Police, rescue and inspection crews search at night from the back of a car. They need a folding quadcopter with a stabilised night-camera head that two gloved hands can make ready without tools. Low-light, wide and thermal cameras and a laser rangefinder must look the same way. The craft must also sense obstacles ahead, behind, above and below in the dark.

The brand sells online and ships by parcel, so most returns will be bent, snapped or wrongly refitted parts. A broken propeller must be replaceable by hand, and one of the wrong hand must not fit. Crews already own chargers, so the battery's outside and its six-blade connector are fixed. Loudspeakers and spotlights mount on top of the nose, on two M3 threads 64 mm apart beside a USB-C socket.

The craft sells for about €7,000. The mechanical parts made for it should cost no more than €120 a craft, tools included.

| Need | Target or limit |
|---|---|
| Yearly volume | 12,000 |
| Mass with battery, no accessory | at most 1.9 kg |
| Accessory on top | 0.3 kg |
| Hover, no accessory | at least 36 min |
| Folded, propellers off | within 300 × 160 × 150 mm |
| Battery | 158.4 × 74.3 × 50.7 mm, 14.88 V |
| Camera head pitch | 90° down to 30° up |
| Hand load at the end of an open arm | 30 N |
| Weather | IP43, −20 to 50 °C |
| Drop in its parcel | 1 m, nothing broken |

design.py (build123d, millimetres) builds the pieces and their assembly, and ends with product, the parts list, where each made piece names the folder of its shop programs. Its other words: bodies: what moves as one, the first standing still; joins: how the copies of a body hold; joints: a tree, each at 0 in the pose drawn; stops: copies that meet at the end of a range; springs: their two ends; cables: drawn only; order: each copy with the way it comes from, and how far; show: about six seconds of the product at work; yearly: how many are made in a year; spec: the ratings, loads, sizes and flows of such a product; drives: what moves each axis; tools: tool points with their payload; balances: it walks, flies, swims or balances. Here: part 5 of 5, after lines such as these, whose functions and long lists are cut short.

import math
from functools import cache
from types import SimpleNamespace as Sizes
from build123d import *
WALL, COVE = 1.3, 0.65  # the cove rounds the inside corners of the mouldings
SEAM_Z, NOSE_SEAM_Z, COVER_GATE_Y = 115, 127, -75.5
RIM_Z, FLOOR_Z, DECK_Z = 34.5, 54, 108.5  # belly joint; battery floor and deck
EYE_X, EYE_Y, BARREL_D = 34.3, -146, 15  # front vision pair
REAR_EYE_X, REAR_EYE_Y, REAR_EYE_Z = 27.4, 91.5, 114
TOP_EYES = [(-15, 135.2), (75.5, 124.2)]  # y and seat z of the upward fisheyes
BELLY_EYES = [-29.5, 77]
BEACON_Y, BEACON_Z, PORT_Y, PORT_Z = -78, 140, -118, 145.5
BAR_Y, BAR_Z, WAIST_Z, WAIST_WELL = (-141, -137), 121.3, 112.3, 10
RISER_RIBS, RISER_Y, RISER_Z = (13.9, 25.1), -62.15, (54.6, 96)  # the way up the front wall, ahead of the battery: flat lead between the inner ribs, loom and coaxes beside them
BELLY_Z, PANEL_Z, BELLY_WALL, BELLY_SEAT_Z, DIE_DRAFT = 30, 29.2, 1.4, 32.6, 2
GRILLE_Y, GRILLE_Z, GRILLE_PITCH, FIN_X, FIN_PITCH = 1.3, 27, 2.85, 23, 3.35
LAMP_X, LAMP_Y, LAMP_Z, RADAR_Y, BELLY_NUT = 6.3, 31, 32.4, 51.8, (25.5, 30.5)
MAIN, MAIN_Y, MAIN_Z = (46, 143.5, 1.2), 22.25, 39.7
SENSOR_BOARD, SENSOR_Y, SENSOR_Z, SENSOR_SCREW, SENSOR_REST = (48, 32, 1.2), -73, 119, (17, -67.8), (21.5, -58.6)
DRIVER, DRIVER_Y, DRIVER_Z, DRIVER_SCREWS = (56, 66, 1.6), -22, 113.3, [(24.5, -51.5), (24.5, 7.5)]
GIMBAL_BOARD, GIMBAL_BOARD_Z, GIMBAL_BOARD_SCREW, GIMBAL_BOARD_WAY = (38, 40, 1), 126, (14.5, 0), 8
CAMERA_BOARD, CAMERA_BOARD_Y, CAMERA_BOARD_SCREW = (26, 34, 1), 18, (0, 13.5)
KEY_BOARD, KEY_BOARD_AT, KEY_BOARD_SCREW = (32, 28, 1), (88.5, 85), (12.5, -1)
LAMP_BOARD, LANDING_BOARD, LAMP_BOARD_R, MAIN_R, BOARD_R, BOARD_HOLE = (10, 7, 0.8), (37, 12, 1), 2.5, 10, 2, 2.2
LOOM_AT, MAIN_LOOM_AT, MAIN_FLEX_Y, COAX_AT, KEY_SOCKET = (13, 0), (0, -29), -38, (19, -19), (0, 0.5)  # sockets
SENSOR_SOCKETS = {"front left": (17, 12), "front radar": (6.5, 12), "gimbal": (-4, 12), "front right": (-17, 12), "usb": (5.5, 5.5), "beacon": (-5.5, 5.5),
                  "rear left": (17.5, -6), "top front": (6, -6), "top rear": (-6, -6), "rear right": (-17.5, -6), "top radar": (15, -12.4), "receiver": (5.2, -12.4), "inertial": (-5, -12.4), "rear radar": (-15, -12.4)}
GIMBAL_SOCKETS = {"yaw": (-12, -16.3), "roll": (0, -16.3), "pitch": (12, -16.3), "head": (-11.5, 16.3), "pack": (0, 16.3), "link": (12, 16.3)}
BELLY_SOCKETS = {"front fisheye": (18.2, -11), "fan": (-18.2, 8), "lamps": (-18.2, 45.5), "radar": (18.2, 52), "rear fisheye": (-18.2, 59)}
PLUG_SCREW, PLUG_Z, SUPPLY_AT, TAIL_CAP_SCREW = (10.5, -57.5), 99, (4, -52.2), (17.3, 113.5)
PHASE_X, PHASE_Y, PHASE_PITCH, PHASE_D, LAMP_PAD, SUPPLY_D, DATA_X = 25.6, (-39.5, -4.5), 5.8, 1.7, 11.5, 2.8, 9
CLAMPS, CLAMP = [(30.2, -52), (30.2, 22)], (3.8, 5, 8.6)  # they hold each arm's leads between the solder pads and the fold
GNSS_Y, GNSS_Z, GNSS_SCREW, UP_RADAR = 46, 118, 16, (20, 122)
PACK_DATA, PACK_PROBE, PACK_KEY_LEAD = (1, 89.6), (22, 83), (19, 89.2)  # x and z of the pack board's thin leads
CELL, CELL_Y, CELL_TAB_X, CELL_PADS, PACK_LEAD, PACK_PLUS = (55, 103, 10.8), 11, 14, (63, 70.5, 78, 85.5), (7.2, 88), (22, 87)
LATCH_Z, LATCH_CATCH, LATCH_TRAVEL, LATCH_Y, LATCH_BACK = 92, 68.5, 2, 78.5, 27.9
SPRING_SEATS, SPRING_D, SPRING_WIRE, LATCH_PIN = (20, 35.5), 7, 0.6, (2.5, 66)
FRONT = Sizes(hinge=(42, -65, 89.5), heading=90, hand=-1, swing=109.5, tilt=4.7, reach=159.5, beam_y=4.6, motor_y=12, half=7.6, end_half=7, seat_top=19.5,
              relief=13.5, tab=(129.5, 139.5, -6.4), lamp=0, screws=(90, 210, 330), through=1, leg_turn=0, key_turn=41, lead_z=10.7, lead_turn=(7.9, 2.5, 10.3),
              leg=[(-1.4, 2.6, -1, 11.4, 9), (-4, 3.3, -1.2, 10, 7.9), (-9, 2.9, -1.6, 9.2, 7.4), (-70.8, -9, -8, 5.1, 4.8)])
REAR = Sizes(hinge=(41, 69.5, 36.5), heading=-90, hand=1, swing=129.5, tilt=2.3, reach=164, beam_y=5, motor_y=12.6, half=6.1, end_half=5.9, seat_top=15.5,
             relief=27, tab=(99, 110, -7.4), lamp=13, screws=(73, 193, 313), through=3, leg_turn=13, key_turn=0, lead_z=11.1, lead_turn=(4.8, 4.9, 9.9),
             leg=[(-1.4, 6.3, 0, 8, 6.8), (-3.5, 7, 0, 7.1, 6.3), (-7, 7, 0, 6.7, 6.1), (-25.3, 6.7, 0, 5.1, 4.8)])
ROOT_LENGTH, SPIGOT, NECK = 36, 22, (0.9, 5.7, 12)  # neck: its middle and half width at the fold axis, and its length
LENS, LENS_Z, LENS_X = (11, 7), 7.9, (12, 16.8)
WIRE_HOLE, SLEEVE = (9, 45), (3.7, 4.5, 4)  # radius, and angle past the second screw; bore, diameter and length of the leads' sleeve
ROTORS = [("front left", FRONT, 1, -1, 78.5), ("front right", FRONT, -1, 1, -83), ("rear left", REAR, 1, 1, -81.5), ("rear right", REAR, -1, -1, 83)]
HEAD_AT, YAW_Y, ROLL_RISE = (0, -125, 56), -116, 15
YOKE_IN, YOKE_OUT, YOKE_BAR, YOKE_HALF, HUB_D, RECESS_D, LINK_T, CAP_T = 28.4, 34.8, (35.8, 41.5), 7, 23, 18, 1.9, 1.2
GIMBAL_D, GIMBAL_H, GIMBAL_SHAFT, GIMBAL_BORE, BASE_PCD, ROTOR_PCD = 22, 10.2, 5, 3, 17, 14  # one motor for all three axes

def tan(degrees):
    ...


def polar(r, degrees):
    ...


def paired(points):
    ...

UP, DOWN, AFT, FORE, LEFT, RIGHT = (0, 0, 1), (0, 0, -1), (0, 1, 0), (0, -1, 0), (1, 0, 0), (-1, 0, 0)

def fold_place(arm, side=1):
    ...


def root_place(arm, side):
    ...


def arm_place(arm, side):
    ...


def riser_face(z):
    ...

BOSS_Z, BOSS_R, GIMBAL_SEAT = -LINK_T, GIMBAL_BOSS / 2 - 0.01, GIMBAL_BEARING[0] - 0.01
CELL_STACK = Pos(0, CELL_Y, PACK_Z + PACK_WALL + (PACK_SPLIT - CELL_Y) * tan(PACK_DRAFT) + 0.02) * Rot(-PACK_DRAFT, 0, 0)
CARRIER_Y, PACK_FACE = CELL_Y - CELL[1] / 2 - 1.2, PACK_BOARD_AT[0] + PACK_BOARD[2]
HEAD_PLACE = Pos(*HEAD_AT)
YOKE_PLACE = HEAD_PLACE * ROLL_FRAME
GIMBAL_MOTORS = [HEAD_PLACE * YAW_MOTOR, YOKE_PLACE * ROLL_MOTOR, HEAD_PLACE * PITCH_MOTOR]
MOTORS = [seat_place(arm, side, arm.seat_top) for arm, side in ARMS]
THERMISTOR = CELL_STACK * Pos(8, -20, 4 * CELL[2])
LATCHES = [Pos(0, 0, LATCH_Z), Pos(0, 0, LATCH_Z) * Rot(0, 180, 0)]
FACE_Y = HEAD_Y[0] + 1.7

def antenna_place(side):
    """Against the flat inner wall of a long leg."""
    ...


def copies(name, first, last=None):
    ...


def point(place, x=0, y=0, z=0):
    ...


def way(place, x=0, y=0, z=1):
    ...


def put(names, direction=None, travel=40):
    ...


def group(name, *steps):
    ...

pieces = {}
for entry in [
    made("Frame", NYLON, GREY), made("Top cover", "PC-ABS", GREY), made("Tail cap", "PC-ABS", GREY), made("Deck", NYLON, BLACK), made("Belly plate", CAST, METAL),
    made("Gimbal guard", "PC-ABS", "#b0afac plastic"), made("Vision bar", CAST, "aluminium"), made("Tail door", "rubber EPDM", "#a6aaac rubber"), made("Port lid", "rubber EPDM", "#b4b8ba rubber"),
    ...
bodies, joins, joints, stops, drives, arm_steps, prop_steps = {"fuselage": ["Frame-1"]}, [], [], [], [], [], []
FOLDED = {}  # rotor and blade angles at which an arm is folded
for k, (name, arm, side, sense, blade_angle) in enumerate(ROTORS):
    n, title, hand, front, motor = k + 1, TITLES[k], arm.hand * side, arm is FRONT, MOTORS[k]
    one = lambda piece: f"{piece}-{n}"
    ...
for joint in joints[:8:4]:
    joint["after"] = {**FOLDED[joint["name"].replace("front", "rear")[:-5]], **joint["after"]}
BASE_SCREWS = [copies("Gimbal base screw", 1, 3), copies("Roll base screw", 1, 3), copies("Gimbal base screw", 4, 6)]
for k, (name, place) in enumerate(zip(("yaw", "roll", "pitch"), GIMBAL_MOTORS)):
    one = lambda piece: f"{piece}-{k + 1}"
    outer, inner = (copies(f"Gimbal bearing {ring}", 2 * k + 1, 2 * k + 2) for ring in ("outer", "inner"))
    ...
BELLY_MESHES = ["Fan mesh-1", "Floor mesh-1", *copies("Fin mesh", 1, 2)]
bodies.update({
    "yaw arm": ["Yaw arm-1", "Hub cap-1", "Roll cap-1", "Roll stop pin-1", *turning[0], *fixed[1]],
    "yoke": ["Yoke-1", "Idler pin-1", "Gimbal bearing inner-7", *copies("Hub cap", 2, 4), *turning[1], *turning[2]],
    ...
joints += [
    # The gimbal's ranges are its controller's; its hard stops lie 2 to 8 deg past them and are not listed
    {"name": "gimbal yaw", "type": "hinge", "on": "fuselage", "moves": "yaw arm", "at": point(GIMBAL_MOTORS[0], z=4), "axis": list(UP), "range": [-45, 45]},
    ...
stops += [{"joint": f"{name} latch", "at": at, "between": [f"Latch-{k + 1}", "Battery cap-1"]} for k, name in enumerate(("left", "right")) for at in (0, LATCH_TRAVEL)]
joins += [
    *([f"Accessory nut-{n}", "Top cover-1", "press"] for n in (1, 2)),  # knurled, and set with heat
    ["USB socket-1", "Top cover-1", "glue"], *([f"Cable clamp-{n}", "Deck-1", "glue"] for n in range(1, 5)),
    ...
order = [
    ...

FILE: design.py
    group("vision bar", put("Vision bar-1"), put([*copies("Stereo camera", 1, 2), "Small radar-1"], FORE), put(copies("Camera ring", 1, 2), FORE)),
    group("tail cap", put("Tail cap-1"), put(copies("Stereo camera", 3, 4), AFT), put(copies("Camera ring", 3, 4), AFT), put("Small radar-2", FORE)),
    group("plug", put("Battery plug-1"), put("Plug cushion-1", AFT)),
    group("deck", put("Deck-1"), put("@tail cap", AFT), put(copies("Tail cap screw", 1, 2), FORE, 20), put("@plug", DOWN), put(copies("Plug screw", 1, 2), UP), put(["Inertial unit-1", "Radar-1", "Driver board-1"], UP),
          put([*copies("Cable clamp", 1, 4), *copies("Driver board screw", 1, 4)], UP), put("Satellite receiver-1", UP), put(copies("Receiver screw", 1, 2), UP)),
    group("beacon", put("Beacon dome-1"), put("Beacon board-1", DOWN)),
    group("top cover", put("Top cover-1"), put([*copies("Accessory nut", 1, 2), *copies("Fisheye camera", 1, 2)], UP), put("@beacon", UP), put("USB socket-1", DOWN)),
    group("main board", put("Main board-1"), put(["Processor module-1", "Radio module-1"], DOWN), put(copies("Thermal pad", 1, 2), DOWN)),
    group("belly radar", put("Radar window-1"), put("Radar-2", UP)),
    group("belly", put("Belly plate-1"), put(BELLY_MESHES, UP), put("Fan-1", UP), put("Lamp bezel-1", UP), put("Landing board-1", UP), put("@belly radar", DOWN), put(copies("Fisheye camera", 3, 4), DOWN)),
    group("pack board", put("Pack board-1"), put(["Pack fuse-1", "Pack protector-1"], FORE)),
    group("cells", put("Cell-1"), *(put(f"Cell-{n}", UP) for n in (2, 3, 4)), put("Cell thermistor-1", UP), put("Cell carrier-1", FORE), put("Battery socket-1", FORE), put("@pack board", FORE), put(copies("Pack board screw", 1, 2), FORE)),
    group("latches", put("Latch pin-1"), put("Latch spring-1", LEFT), put("Latch spring-2", RIGHT), put("Latch-1", LEFT), put("Latch-2", RIGHT)),
    group("battery cap", put("Battery cap-1"), put(["Power key-1", "Light guide-1"], FORE), put("Key board-1", FORE), put(copies("Key board screw", 1, 2), FORE), put("@latches", FORE)),
    group("battery", put("Battery case-1"), put("@cells", AFT, 140), put("@battery cap", AFT)),
    put("Frame-1"), put(["Vent mesh-1", "Left bearing plate-1", "Right bearing plate-1"], DOWN), put(copies("Bearing plate screw", 1, 2), DOWN),
    *({"put": [f"@{name} arm"], "path": [[4 * v for v in way(fold_place(arm, side), z=-1)], [side * 60, 0, 0]]} for name, arm, side, _, _ in ROTORS),
    put(["Left hinge foot-1", "Right hinge foot-1"], DOWN, 70), put(copies("Foot screw", 1, 2), DOWN, 70), put(["Left hinge cap-1", "Right hinge cap-1"], DOWN, 70),
    put(copies("Hinge screw", 1, 2), DOWN, 70), *(put(f"Cap screw-{n}", way(fold_place(FRONT, side), z=-1), 70) for n, side in ((1, 1), (2, -1))),
    put(["Left rear foot-1", "Right rear foot-1"], DOWN), put(copies("Rear foot screw", 1, 4), DOWN),
    *({"put": [f"Duct liner-{n}"], "path": [[-side * 10, 0, 0], [0, 0, 70]]} for n, side in ((1, 1), (2, -1))), {"put": ["Riser liner-1"], "path": [[0, 5, 0], [0, 0, 70]]},
    put("@vision bar", UP), put(copies("Bar screw", 1, 2), DOWN, 110), put("@gimbal mount", UP), put(copies("Damper screw", 1, 4), UP),
    put("@gimbal", DOWN, 110), put(BASE_SCREWS[0], UP), put("Gimbal board-1", UP), put(copies("Gimbal board screw", 1, 2), UP),
    put("@deck", UP, 50), put(copies("Deck screw", 1, 2), UP), put("Sensor board-1", UP), put(copies("Sensor board screw", 1, 2), UP), put("@top cover", UP),
    put([*copies("Nose screw", 1, 2), *copies("Tail screw", 1, 2)], DOWN, 110),
    *({"put": [f"Waist screw-{n}"], "path": [[0, 0, -8.3], [side * 15, 0, 0]]} for n, side in ((1, 1), (2, -1))),
    {"put": ["@main board"], "path": [[0, 0, -1], [0, -5, 0], [0, 0, -40]]}, put(copies("Main board screw", 1, 4), DOWN), put("@belly", DOWN, 50), put(copies("Belly screw", 1, 8), DOWN),
    put(["Left hinge cover-1", "Right hinge cover-1", "Gimbal guard-1"], DOWN, 50), put([*copies("Cover screw", 1, 2), *copies("Guard screw", 1, 2)], DOWN),
    put("Tail door-1", AFT), put("Port lid-1", UP), *prop_steps,
    {**put("@battery", AFT, 170), "aside": {"Latch-1": [-LATCH_TRAVEL, 0, 0], "Latch-2": [LATCH_TRAVEL, 0, 0]}},
]


def cable(d, finish, *runs, bend=0):
    """runs: (body, points), ... The cable flows through the points; with a bend radius they are corners, and it runs in straights and arcs."""
    stations, through = [(body, Vector(p)) for body, points in runs for p in points], []
    legs = [(b[1] - a[1]).normalized() for a, b in zip(stations, stations[1:])]
    for (body, p), u, v in zip(stations, legs[:1] + legs, legs + legs[-1:]):
        half = u.get_angle(v) / 2
        if bend and half > 0.2:
            reach = max(bend * tan(half), 0.8)
            through += [(body, p - u * reach, u), (body, p + (v - u).normalized() * reach * tan(half / 2), u + v), (body, p + v * reach, v)]
        else:
            through.append((body, p, u + v))
    return {"d": d, "finish": finish, "through": [[body, [round(v, 3) for v in p], [round(v, 4) for v in heading.normalized()]] for body, p, heading in through]}


def abreast(line, across):
    """The corners of a lead that keeps its place beside a bundle's centre line."""
    corners = []
    for a, b, c in zip(line, line[1:], line[2:]):
        run = (b - a).normalized()
        mitre = (run + (c - b).normalized()).normalized()
        corners.append(b + across - run * (across.dot(mitre) / run.dot(mitre)))
        across = across - mitre * (2 * across.dot(mitre))
    return corners


def riser(x, top):
    """From the main board's bay up behind the riser liner, and through the deck at top."""
    return [(x, -57, 48.2), (x, -62.5, 52.2), (x, riser_face(RISER_Z[1]) - 0.55, RISER_Z[1]), (top, -62.9, 107)]


# Each arm's leads: three phases, the lamp's, and in front the coax. They turn up the fold axis through the trunnion's bell mouth, and are held only by a clamp on the deck
# and at the motor. Their free length in the body is 55 in front and 95 at the rear, and the fold twists that by 2 deg a mm at most
BUNDLE = [(0.49, -0.85), (0.49, 0.85), (-0.98, 0), (-0.73, 1.27), (-0.73, -1.27)]  # their places in the trunnion
FRONT_LOOP = (18.4, [(37.9, -66.8, 112.3), (30, -81.2, 117.9), (17, -79.5, 114), (30, -57.5, 114.1)])  # height of the upper bend, and the corners of the slack loop
REAR_TURNS = [(22.3, 63, 59.7), (21.1, 61.5, 58), (21.3, 60.1, 55.5), (17.3, 64.8, 57.9)]  # height of each lead's upper bend, and where it turns up into the duct


def on_fold(arm, z):
    return (fold_place(arm) * Pos(0, 0, z)).position


def on_arm(arm, *points):
    return [(arm_place(arm, 1) * Pos(x, arm.hand * y, z)).position for x, y, z in points]


def in_trunnion(arm, n):
    (along, across), (x, y, _) = BUNDLE[n], arm.lead_turn
    return Vector(way(root_place(arm, 1) * Rot(0, 0, arm.hand * math.degrees(math.atan2(y, x))), along, arm.hand * across, 0))


def arm_lead(arm, n):
    """A left arm's lead from its knuckle along the beam; the last two corners take a phase up into its motor."""
    x, y, _ = Vector(arm.reach, arm.motor_y) + Vector(polar(WIRE_HOLE[0], arm.screws[1] + WIRE_HOLE[1]))
    beam = on_arm(arm, arm.lead_turn, (ROOT_LENGTH, arm.beam_y, 9.6), (arm.reach - 28, arm.beam_y, 7.7), (x, y, 7.4), (x, y, arm.seat_top + 1), (x, y, 30))
    return abreast([on_fold(arm, 30), on_fold(arm, arm.lead_z), *beam], in_trunnion(arm, n))


def front_loop(n):
    high, corners = FRONT_LOOP
    return abreast([on_fold(FRONT, 0), on_fold(FRONT, high), *map(Vector, corners)], in_trunnion(FRONT, n))[::-1]


def body_lead(arm, n):
    """A left arm's lead from its pad on the driver board, through its clamp, to the bend above its trunnion. The nearest pad's lead lies on top in the clamp."""
    front, lamp = arm is FRONT, n == 3
    (x, at), onward, top = CLAMPS[not front], -1 if front else 1, DRIVER_Z + DRIVER[2]
    row = 1.5 if lamp else (0, 2, 1)[n] if front else n
    x, z = x + (0.75 if lamp else -0.25), DECK_Z + WALL + CLAMP[2] / 2 + (1 - row) * PHASE_D
    y = PHASE_Y[not front] - onward * (LAMP_PAD if lamp else (row - 1) * PHASE_PITCH)
    clamped = [(PHASE_X, y, top + 0.8 - 0.4 * lamp), (x + 0.3 * row + 1.2 * lamp, y + onward * 2.2, top + 0.9 + 0.6 * row), (x, y + onward * (7 + 2 * row + 4 * lamp), z), (x, at + onward * (CLAMP[1] / 2 + 3), z)]
    if front:
        return [*clamped, *front_loop(n)]
    (high, *duct), lane = REAR_TURNS[n], 58.8 if lamp else 57.2 - 1.8 * row
    return [*clamped, (32.5, lane, z), (32.4, lane, 82), (32.1, *duct), on_fold(REAR, high) + in_trunnion(REAR, n)]


# Rails. Pack: four cells, 14.88 V, 13 A in the hover and 46 A at full thrust, behind the pack board's 60 A fuse, switches and shunt -> socket -> plug -> driver board, on leads of 12 AWG.
#     Of the plug's six blades two carry plus, two minus, and two the serial line on which the pack tells the flight controller its charge, cell voltages and temperature.
#     That line passes two optocouplers on the pack board, so open switches leave no path. The monitor reads its shunt on a Kelvin pair, and all its inputs are filtered.
#     A second protector, with its own filtered tap on each cell, melts the fuse by its heater if a cell is overcharged, whatever the monitor does.
#   Driver board: a controller, a shunt with its Kelvin pair and a three-phase bridge for each rotor motor (19 A peak, three fine-stranded silicone leads of 0.75 mm2, rated 200 C); 5 V and a red and a green switch for each arm lamp.
#   Main board: pack voltage, 1.8 A, behind a 3 A fuse on the driver board; a 5 V 3 A converter for processor, radio and fan (1.6 A), a second for landing lamps, beacon and USB (1.5 A);
# a 3.3 V 3 A converter for eight cameras, four radars, receiver and inertial unit (1.3 A); a USB 2; a coax to each leg antenna; a socket for each of the belly's five leads; a TVS array behind the tail's USB-C socket.
#   Sensor board: a 50-way flat lead from the main board; a socket each for six cameras, three radars, receiver, inertial unit, beacon, top port (behind a 0.5 A limiting switch) and the gimbal's link.
#   Gimbal board: pack voltage, 1.5 A, behind a 2 A fuse on the driver board; a bridge and a socket for each of three motors with its angle sensor.
#   Camera board: pack voltage, 0.4 A, behind a 0.75 A fuse on the gimbal board, which loses 0.1 V in the head's lead; a 5 V converter for the image module and the four sensors.
#   Stopping: the pilot's command comes by radio and processor to the flight controller, which shuts the bridges; the power key opens the pack's switches. No axis has a brake.
POLES, FLAT = [(-1, "red rubber"), (1, "black rubber")], "#b5762c plastic"
cables = [cable(SUPPLY_D, colour, ("fuselage", [(pole * SUPPLY_AT[0], SUPPLY_AT[1], z) for z in (DECK_Z, DRIVER_Z)])) for pole, colour in POLES]
cables += [cable(0.6, "white rubber", ("fuselage", [(pole * SUPPLY_AT[0], SUPPLY_AT[1] - 1.5, DECK_Z), (pole * SUPPLY_AT[0], SUPPLY_AT[1] - 1.5, DECK_Z + 2), (pole * DATA_X, SUPPLY_AT[1], DRIVER_Z)])) for pole, _ in POLES]
for name, arm, side, _, _ in ROTORS:
    x, y = arm.reach, arm.motor_y
    lead = lambda d, colour, *runs: cable(d, colour, *((body, [(side * u, v, w) for u, v, w in run]) for body, run in zip(("fuselage", f"{name} arm"), runs)), bend=3 * d)
    cables += [lead(PHASE_D, f"{colour} rubber", body_lead(arm, n), arm_lead(arm, n)) for n, colour in enumerate(("black", "red", "white"))]
    lamp_x, lamp_y, _ = (Pos(x, y) * Rot(0, 0, arm.lamp) * Pos(LENS_X[0] - LAMP_BOARD[2], 0)).position
    cables.append(lead(0.9, "grey rubber", body_lead(arm, 3), [*arm_lead(arm, 3)[:-2], *on_arm(arm, (x - 10, arm.beam_y + 1.4, 6.8), (x - 1, y - 3, 6.2), (lamp_x - 5, lamp_y - 1, 6.2), (lamp_x, lamp_y, LENS_Z - 2))]))
    if arm is FRONT:
        to_ear = [(*COAX_AT, MAIN_Z + 1.3), (22, -25, 45), (22.2, -46, 47), *riser(23.7, 27), (27, -70, 111), front_loop(4)[-2], front_loop(4)[-1]]
        to_leg = on_arm(arm, (x - 10, arm.beam_y - 1.2, 6.6), (x - 2.4, y - 3.6, 6))
        cables.append(lead(0.8, "black rubber", to_ear, [*arm_lead(arm, 4)[:-2], *to_leg, point(antenna_place(1), z=52)]))
TOP, HEADER = 123.5, 4.3  # the sensors' leads pass over the driver board at this height; height of a wire socket
on_driver, on_sensor, on_gimbal = DRIVER_Z + DRIVER[2] + HEADER, SENSOR_Z + SENSOR_BOARD[2] + HEADER, GIMBAL_BOARD_Z + GIMBAL_BOARD[2] + HEADER


def gimbal_socket(name):
    """The last points of a lead that ends there."""
    x, y = GIMBAL_SOCKETS[name]
    return [(x, YAW_Y + y, on_gimbal + 1.5), (x, YAW_Y + y, on_gimbal)]


# The 12-way loom is a ribbon, 0.7 x 8.4. The 50-way lead, 25.5 wide, has a fold, so that the main board is plugged in below the frame
cables += [cable(0.7, "black rubber", ("fuselage", [(*MAIN_LOOM_AT, MAIN_Z + HEADER), (*MAIN_LOOM_AT, 50), (10.5, -44, 50), (19, -53, 48.2), *riser(19, 15.5), (15.5, -62.2, 114.5), (15, -52, 119.5), (LOOM_AT[0], DRIVER_Y, 123.5),
                                                    (LOOM_AT[0], DRIVER_Y, on_driver)]), bend=2.1),
           cable(1.4, "red rubber", ("fuselage", [(-LOOM_AT[0], DRIVER_Y, on_driver), (-13, -28, 124), (-12, -56, 130), (-10, -88, 132.5), *gimbal_socket("pack")])),
           cable(0.3, FLAT, ("fuselage", [(0, MAIN_FLEX_Y - 2, MAIN_Z + 1), (0, -57, MAIN_Z + 1), (0, -57, 44.6), (0, -36, 44.6), (0, -36, 48.2), *riser(0, 0), (0, -63.4, SENSOR_Z - 1), (0, SENSOR_Y + 0.5, SENSOR_Z - 1)]), bend=1.5)]
# Each of the top cover's leads has a loop, so that the cover lies beside the frame while they are plugged in
for socket, d, run in [
    ("gimbal", 1.2, [(-2, -68, 131), (8, -90, 133), *gimbal_socket("link")]),
    *((name, 1, [(s * 22, -68, 129), (s * 27, -90, 130), (s * 27, -122, 129.5), (s * EYE_X, -130, NOSE_SEAM_Z), (s * EYE_X, EYE_Y + 11.7, NOSE_SEAM_Z)]) for name, s in (("front left", 1), ("front right", -1))),
    ("front radar", 0.8, [(10, -68, 131), (20, -92, 133), (20, -128, 132.6), (12, -138, 132.6), (12, BAR_Y[0], 132.4)]),
    ("usb", 1, [(20, -58, 130), (22, -40, 129), (12, -34, 130), (10, -60, 133), (10, -92, 135.5), (3, -112, 134), (0, PORT_Y, PORT_Z - 9)]),
    ("beacon", 0.9, [(-20, -58, 130), (-22, -40, 129), (-14, -34, 130), (-8, -56, 133), (-1, -75, 133.5), (0, BEACON_Y - 2, BEACON_Z - 1 - LAMP_BOARD[2])]),
    ("top front", 1, [(6, -72, 130), (6, -40, 129), (10, 2, 127), (0, 8, 125), (-4, -4, 123.5), (0, TOP_EYES[0][0], 124), (0, TOP_EYES[0][0], TOP_EYES[0][1] - 8)]),
    ("top radar", 0.8, [(13, -76, 129), (8, -54, 126), (5, 0, TOP), (4, UP_RADAR[0] - 7, UP_RADAR[1] + 1)]),
    ("receiver", 1, [(2, -76, 129), (-2, -54, 126), (-7, -20, 122), (-4, 8, 120.5), (-4, GNSS_Y - 15, GNSS_Z + 0.6)]),
    ("inertial", 1, [(-8, -76, 129), (-8, -54, 126), (-9, -20, 122), (-6, 6, 120.5), (-6, 24, 114), (-6, GNSS_Y - 13, 113)]),
    *((name, 1, [(s * 19, -70, 128), (s * 19, -52, TOP), (s * 19, 0, 121), (s * 22, 30, 115), (s * 23, 70, REAR_EYE_Z), (s * 25.5, REAR_EYE_Y - 11.7, REAR_EYE_Z)]) for name, s in (("rear left", 1), ("rear right", -1))),
    ("top rear", 1, [(-4, -72, 130), (10, -50, 127), (11, 4, 121), (11.5, 30, 114), (11, 62, 113), (14, 74, 112), (4, 81, 111.5), (0, TOP_EYES[1][0], 112.5), (0, TOP_EYES[1][0], TOP_EYES[1][1] - 8)]),
    ("rear radar", 0.8, [(-13, -76, 129), (-10.5, -54, 126), (-11, 4, 121), (-11.5, 30, 114), (-10, 70, 113), (-8, 89, 113)]),
]:
    x, y = SENSOR_SOCKETS[socket]
    cables.append(cable(d, "black rubber", ("fuselage", [(x, SENSOR_Y + y, on_sensor), (x, SENSOR_Y + y, on_sensor + 2), *run])))
# The belly's leads are 50 to 60 long, and fold into its tray as it closes
for socket, run in [
    ("front fisheye", [(0, BELLY_EYES[0], 35.8), (0, -28, 36.7), (0, -22, 36.8), (-12, -17.5, 34), (-2, -14.5, 33), (8, -17, 34.5), (12.5, -14, 36.8)]),
    ("fan", [(-8, GRILLE_Y + 12.5, 34), (-4, 19, 34), (12, 21, 34), (10, 16.5, 36.5), (-10, 16.5, 36.8), (-13.5, 11, 36.8)]),
    ("lamps", [(0, LAMP_Y + 4, LAMP_Z + 1), (4, 38, 36), (16, 40.5, 35), (12, 44, 35), (-4, 45, 36), (-11, 45.5, 36.8)]),
    ("radar", [(-14, RADAR_Y, PANEL_Z + 2.6), (-11, 55, 34), (2, 59, 34), (-4, 53, 35.5), (4, 50, 36.5), (11, 52, 36.8)]),
    ("rear fisheye", [(0, BELLY_EYES[1], 35.8), (1.5, 77.5, 36.7), (6, 79, 36.8), (12, 72, 34), (8, 64, 34), (-2, 62, 35.5), (-11, 59, 36.8)]),
]:
    x, y = BELLY_SOCKETS[socket]
    cables.append(cable(0.9, "black rubber", ("fuselage", [*run, (x - math.copysign(2.5, x), y, MAIN_Z - MAIN[2] - 1.5)])))

# The gimbal's leads are bundles of AWG 32, 0.33 thick. They run through the three hollow shafts, and up through the gimbal board to its sockets.
on_head = lambda *points: [point(HEAD_PLACE, *p) for p in points]
on_yoke = lambda *points: [point(YOKE_PLACE, *p) for p in points]
on_motor = lambda k, *points: [point(GIMBAL_MOTORS[k], *p) for p in points]
YAW_AT, BACK = YAW_Y - HEAD_AT[1], YOKE_BAR[1] + GIMBAL_H + LINK_T


def from_socket(name, x, y):
    """Down through the gimbal board, at this place from the yaw axis."""
    u, v = GIMBAL_SOCKETS[name]
    return [(u, YAW_Y + v, on_gimbal), (u, YAW_Y + v, on_gimbal + 3.1), (x, YAW_Y + y, on_gimbal + 3.1)]


def to_roll(name, x, h):
    """Through the yaw shaft, and down the yaw arm's channel. x, h: the lead's place in the bundle, as it stands in the roll shaft."""
    line = [*on_head((0, YAW_AT, 70), (0, YAW_AT, 49.1), (0, 38.3, 49.1)), *on_yoke((0, BACK + 1.1, 31.1), (0, BACK + 1.1, 25.2), (0, BACK + 3.7, 17.8), (0, BACK + 3.7, 0))]
    return [("fuselage", from_socket(name, x, -h)), ("yaw arm", abreast([Vector(p) for p in line], Vector(x, -h, 0)))]


def to_pitch(x, h, z):
    """On through the roll shaft and the yoke's groove, where it lies at the height z, into the pitch shaft."""
    groove = YOKE_BAR[0] + 2.55
    return [("yaw arm", on_yoke((x, BACK + 3.7 - h, h))), ("yoke", on_yoke((x, groove - 0.5, 0.7 * h), (8, groove, z), (24.4, groove, z), (28.8, 35.7, z), (31.4, 31.4, z), (31.6, 8, z), (32.3, x, h)))]


TO_KEY_BOARD = [(PACK_KEY_LEAD[0], PACK_FACE, PACK_KEY_LEAD[1]), (21, -46, 92), (21, -43.5, 100), (19.5, -36, 101.3), (19, -30, 101.3), (14, 56, 101.3), (14, 62, 101.3), (12, 68, 96), (10, 68, 66), (-8, 72, 64), (-8, 74, 82), (0, 79, 85.5),
                (0, KEY_BOARD_AT[0] - KEY_BOARD[2] - HEADER, KEY_BOARD_AT[1] + KEY_SOCKET[1])]
cables += [
    cable(0.7, "black rubber", ("fuselage", [*from_socket("yaw", -2, 1.6), *on_motor(0, (-2, -1.6, -4.9), (0, -BASE_PCD / 2, -4.9), (0, -BASE_PCD / 2, 2.7))]), bend=2.1),
    cable(0.8, "grey rubber", ("fuselage", [*from_socket("yaw", 2.4, -1.6), *on_motor(0, (2.4, 1.6, -5.2), (5.8, 0, BOSS_Z - 1.4))]), bend=2.4),
    cable(0.7, "black rubber", *to_roll("roll", -0.45, 0.68), ("yaw arm", on_motor(1, (0, -BASE_PCD / 2, -5), (0, -BASE_PCD / 2, 2.7))), bend=2.1),
    cable(0.8, "grey rubber", *to_roll("roll", 0.35, 0.7), ("yaw arm", on_motor(1, (-2, -9, -4.9), (-5.8, 0, -4.9), (-5.8, 1.5, BOSS_Z - 1.4))), bend=2.4),
    cable(0.7, "black rubber", *to_roll("pitch", -0.65, -0.05), *to_pitch(-0.65, -0.05, 0.2), ("head", on_motor(2, (-0.65, 0, -6.6), (0, -BASE_PCD / 2, -6.6), (0, -BASE_PCD / 2, 2.7))), bend=2.1),
    cable(0.8, "grey rubber", *to_roll("pitch", 0.65, -0.05), *to_pitch(0.65, -0.05, 0.95), ("head", on_motor(2, (0.65, 0, -6.6), (5.6, 1.5, -6.6), (5.6, 1.5, BOSS_Z - 1.4))), bend=2.4),
    cable(1, "black rubber", *to_roll("head", 0, -0.68), *to_pitch(0, -0.68, -0.7), ("head", on_head((10, 0, -0.68), (10, CAMERA_BOARD_Y - 1, 0))), bend=3),
    # Each sensor's flat lead is 85 to 110 long, and lies in a hairpin along the housing's wall
    *(cable(0.3, FLAT, ("head", on_head((x, FACE_Y + depth, up * 17), *((math.copysign(7.5, x), y, up * z) for y, z in ((13.6, 17), (13.6, 21.5), (-19, 21.5), (-19, 24.5), (16, 24.5), (16, 15))))), bend=1.2)
      for x, up, depth in ((-7.5, -1, 34), (12, -1, 9), (-7.5, 1, 26), (7.5, 1, 30))),
    # Inside the battery; the key board's lead has a loop, and is plugged in before the cap goes on
    *(cable(SUPPLY_D, colour, ("battery", [(x, PACK_FACE, PACK_LEAD[1]), (x, -48.5, 89), (x, -45.6, 92.5), (x, -45, PLUG_Z - 2.5)])) for x, colour in ((PACK_LEAD[0], "black rubber"), (-PACK_LEAD[0], "red rubber"))),
    *(cable(0.6, "white rubber", ("battery", [(x, PACK_FACE, z), (x, -48, 90.5), (x, -45.5, 93), (x, -45, PLUG_Z - 2.5)])) for x, z in paired([PACK_DATA])),
    *(cable(SUPPLY_D, colour, ("battery", [point(CELL_STACK, x, -CELL[1] / 2 - 4, (n + 0.5) * CELL[2]), (-PACK_PLUS[0], PACK_FACE, PACK_PLUS[1]) if (n, x) == (3, -CELL_TAB_X) else (x, PACK_FACE, z)]))
      for n, z in enumerate(CELL_PADS) for x, colour in ((-CELL_TAB_X * (-1) ** n, "black rubber"), (CELL_TAB_X * (-1) ** n, "red rubber"))),
    *(cable(0.4, colour, ("battery", [(PACK_PROBE[0] + pole * 0.7, PACK_FACE, PACK_PROBE[1]), (23 + pole / 2, -46, 88), (23 + pole / 2, -43.5, 100), (16, -36, 100.6 + pole / 4), point(THERMISTOR, pole, -6, 0.25)])) for pole, colour in POLES),
    *(cable(0.9, colour, ("battery", [(x + pole * 0.45, y, z) for x, y, z in TO_KEY_BOARD])) for pole, colour in POLES),
]

SPIN = lambda turns: {f"{name} rotor": sense * 360 * turns for name, _, _, sense, _ in ROTORS}
product = {
    "name": "Foldable enterprise quadcopter with night gimbal",
    "yearly": 12000,
    "pieces": pieces,
    "bodies": bodies,
    "joins": joins,
    "joints": joints,
    "stops": stops,
    "drives": drives,
    "tools": [{"on": "Top cover-1", "at": [0, PORT_Y, PORT_Z], "payload_kg": 0.3}],
    "balances": True,
    "springs": [{"copy": f"Latch spring-{k + 1}", "from": ["battery", point(place, SPRING_SEATS[0], LATCH_Y)], "to": [f"{name} latch", point(place, SPRING_SEATS[1], LATCH_Y)]}
                for k, (name, place) in enumerate(zip(("left", "right"), LATCHES))],
    "cables": cables,
    "order": order,
    "show": [
        {"move": {**SPIN(2), "gimbal pitch": -90}, "seconds": 1.2, "steady": True},
        {"move": {**SPIN(4), "gimbal pitch": 20, "gimbal yaw": 35}, "seconds": 1.2, "steady": True},
        {"move": {**SPIN(6), "gimbal yaw": -35, "gimbal roll": 25, "gimbal pitch": -30}, "seconds": 1.2, "steady": True},
        {"move": {"gimbal yaw": 0, "gimbal roll": 0, "gimbal pitch": 0,
                  **{joint: angle + SPIN(6).get(joint, 0) for angles in FOLDED.values() for joint, angle in angles.items()}}, "seconds": 0.8},
        {"move": {"rear left fold": REAR.swing, "rear right fold": REAR.swing}, "seconds": 1},
        {"move": {"front left fold": FRONT.swing, "front right fold": FRONT.swing}, "seconds": 1},
    ],
    "spec": {"grams": 1665, "size": [None, None, 147], "volts": 14.88, "watts": 190, "ip": 43, "run_hours": 0.6,
             # Full thrust, and a hand that throws an arm against its stop; the right side is the left one's mirror image
             "loads": [*({"on": f"Motor base-{k + 1}", "newtons": 9.5, "way": way(MOTORS[k]), "at": point(MOTORS[k])} for k in (0, 2)),
                       *({"joint": f"{end} left fold", "newtons": 30} for end in ("front", "rear"))]},
}
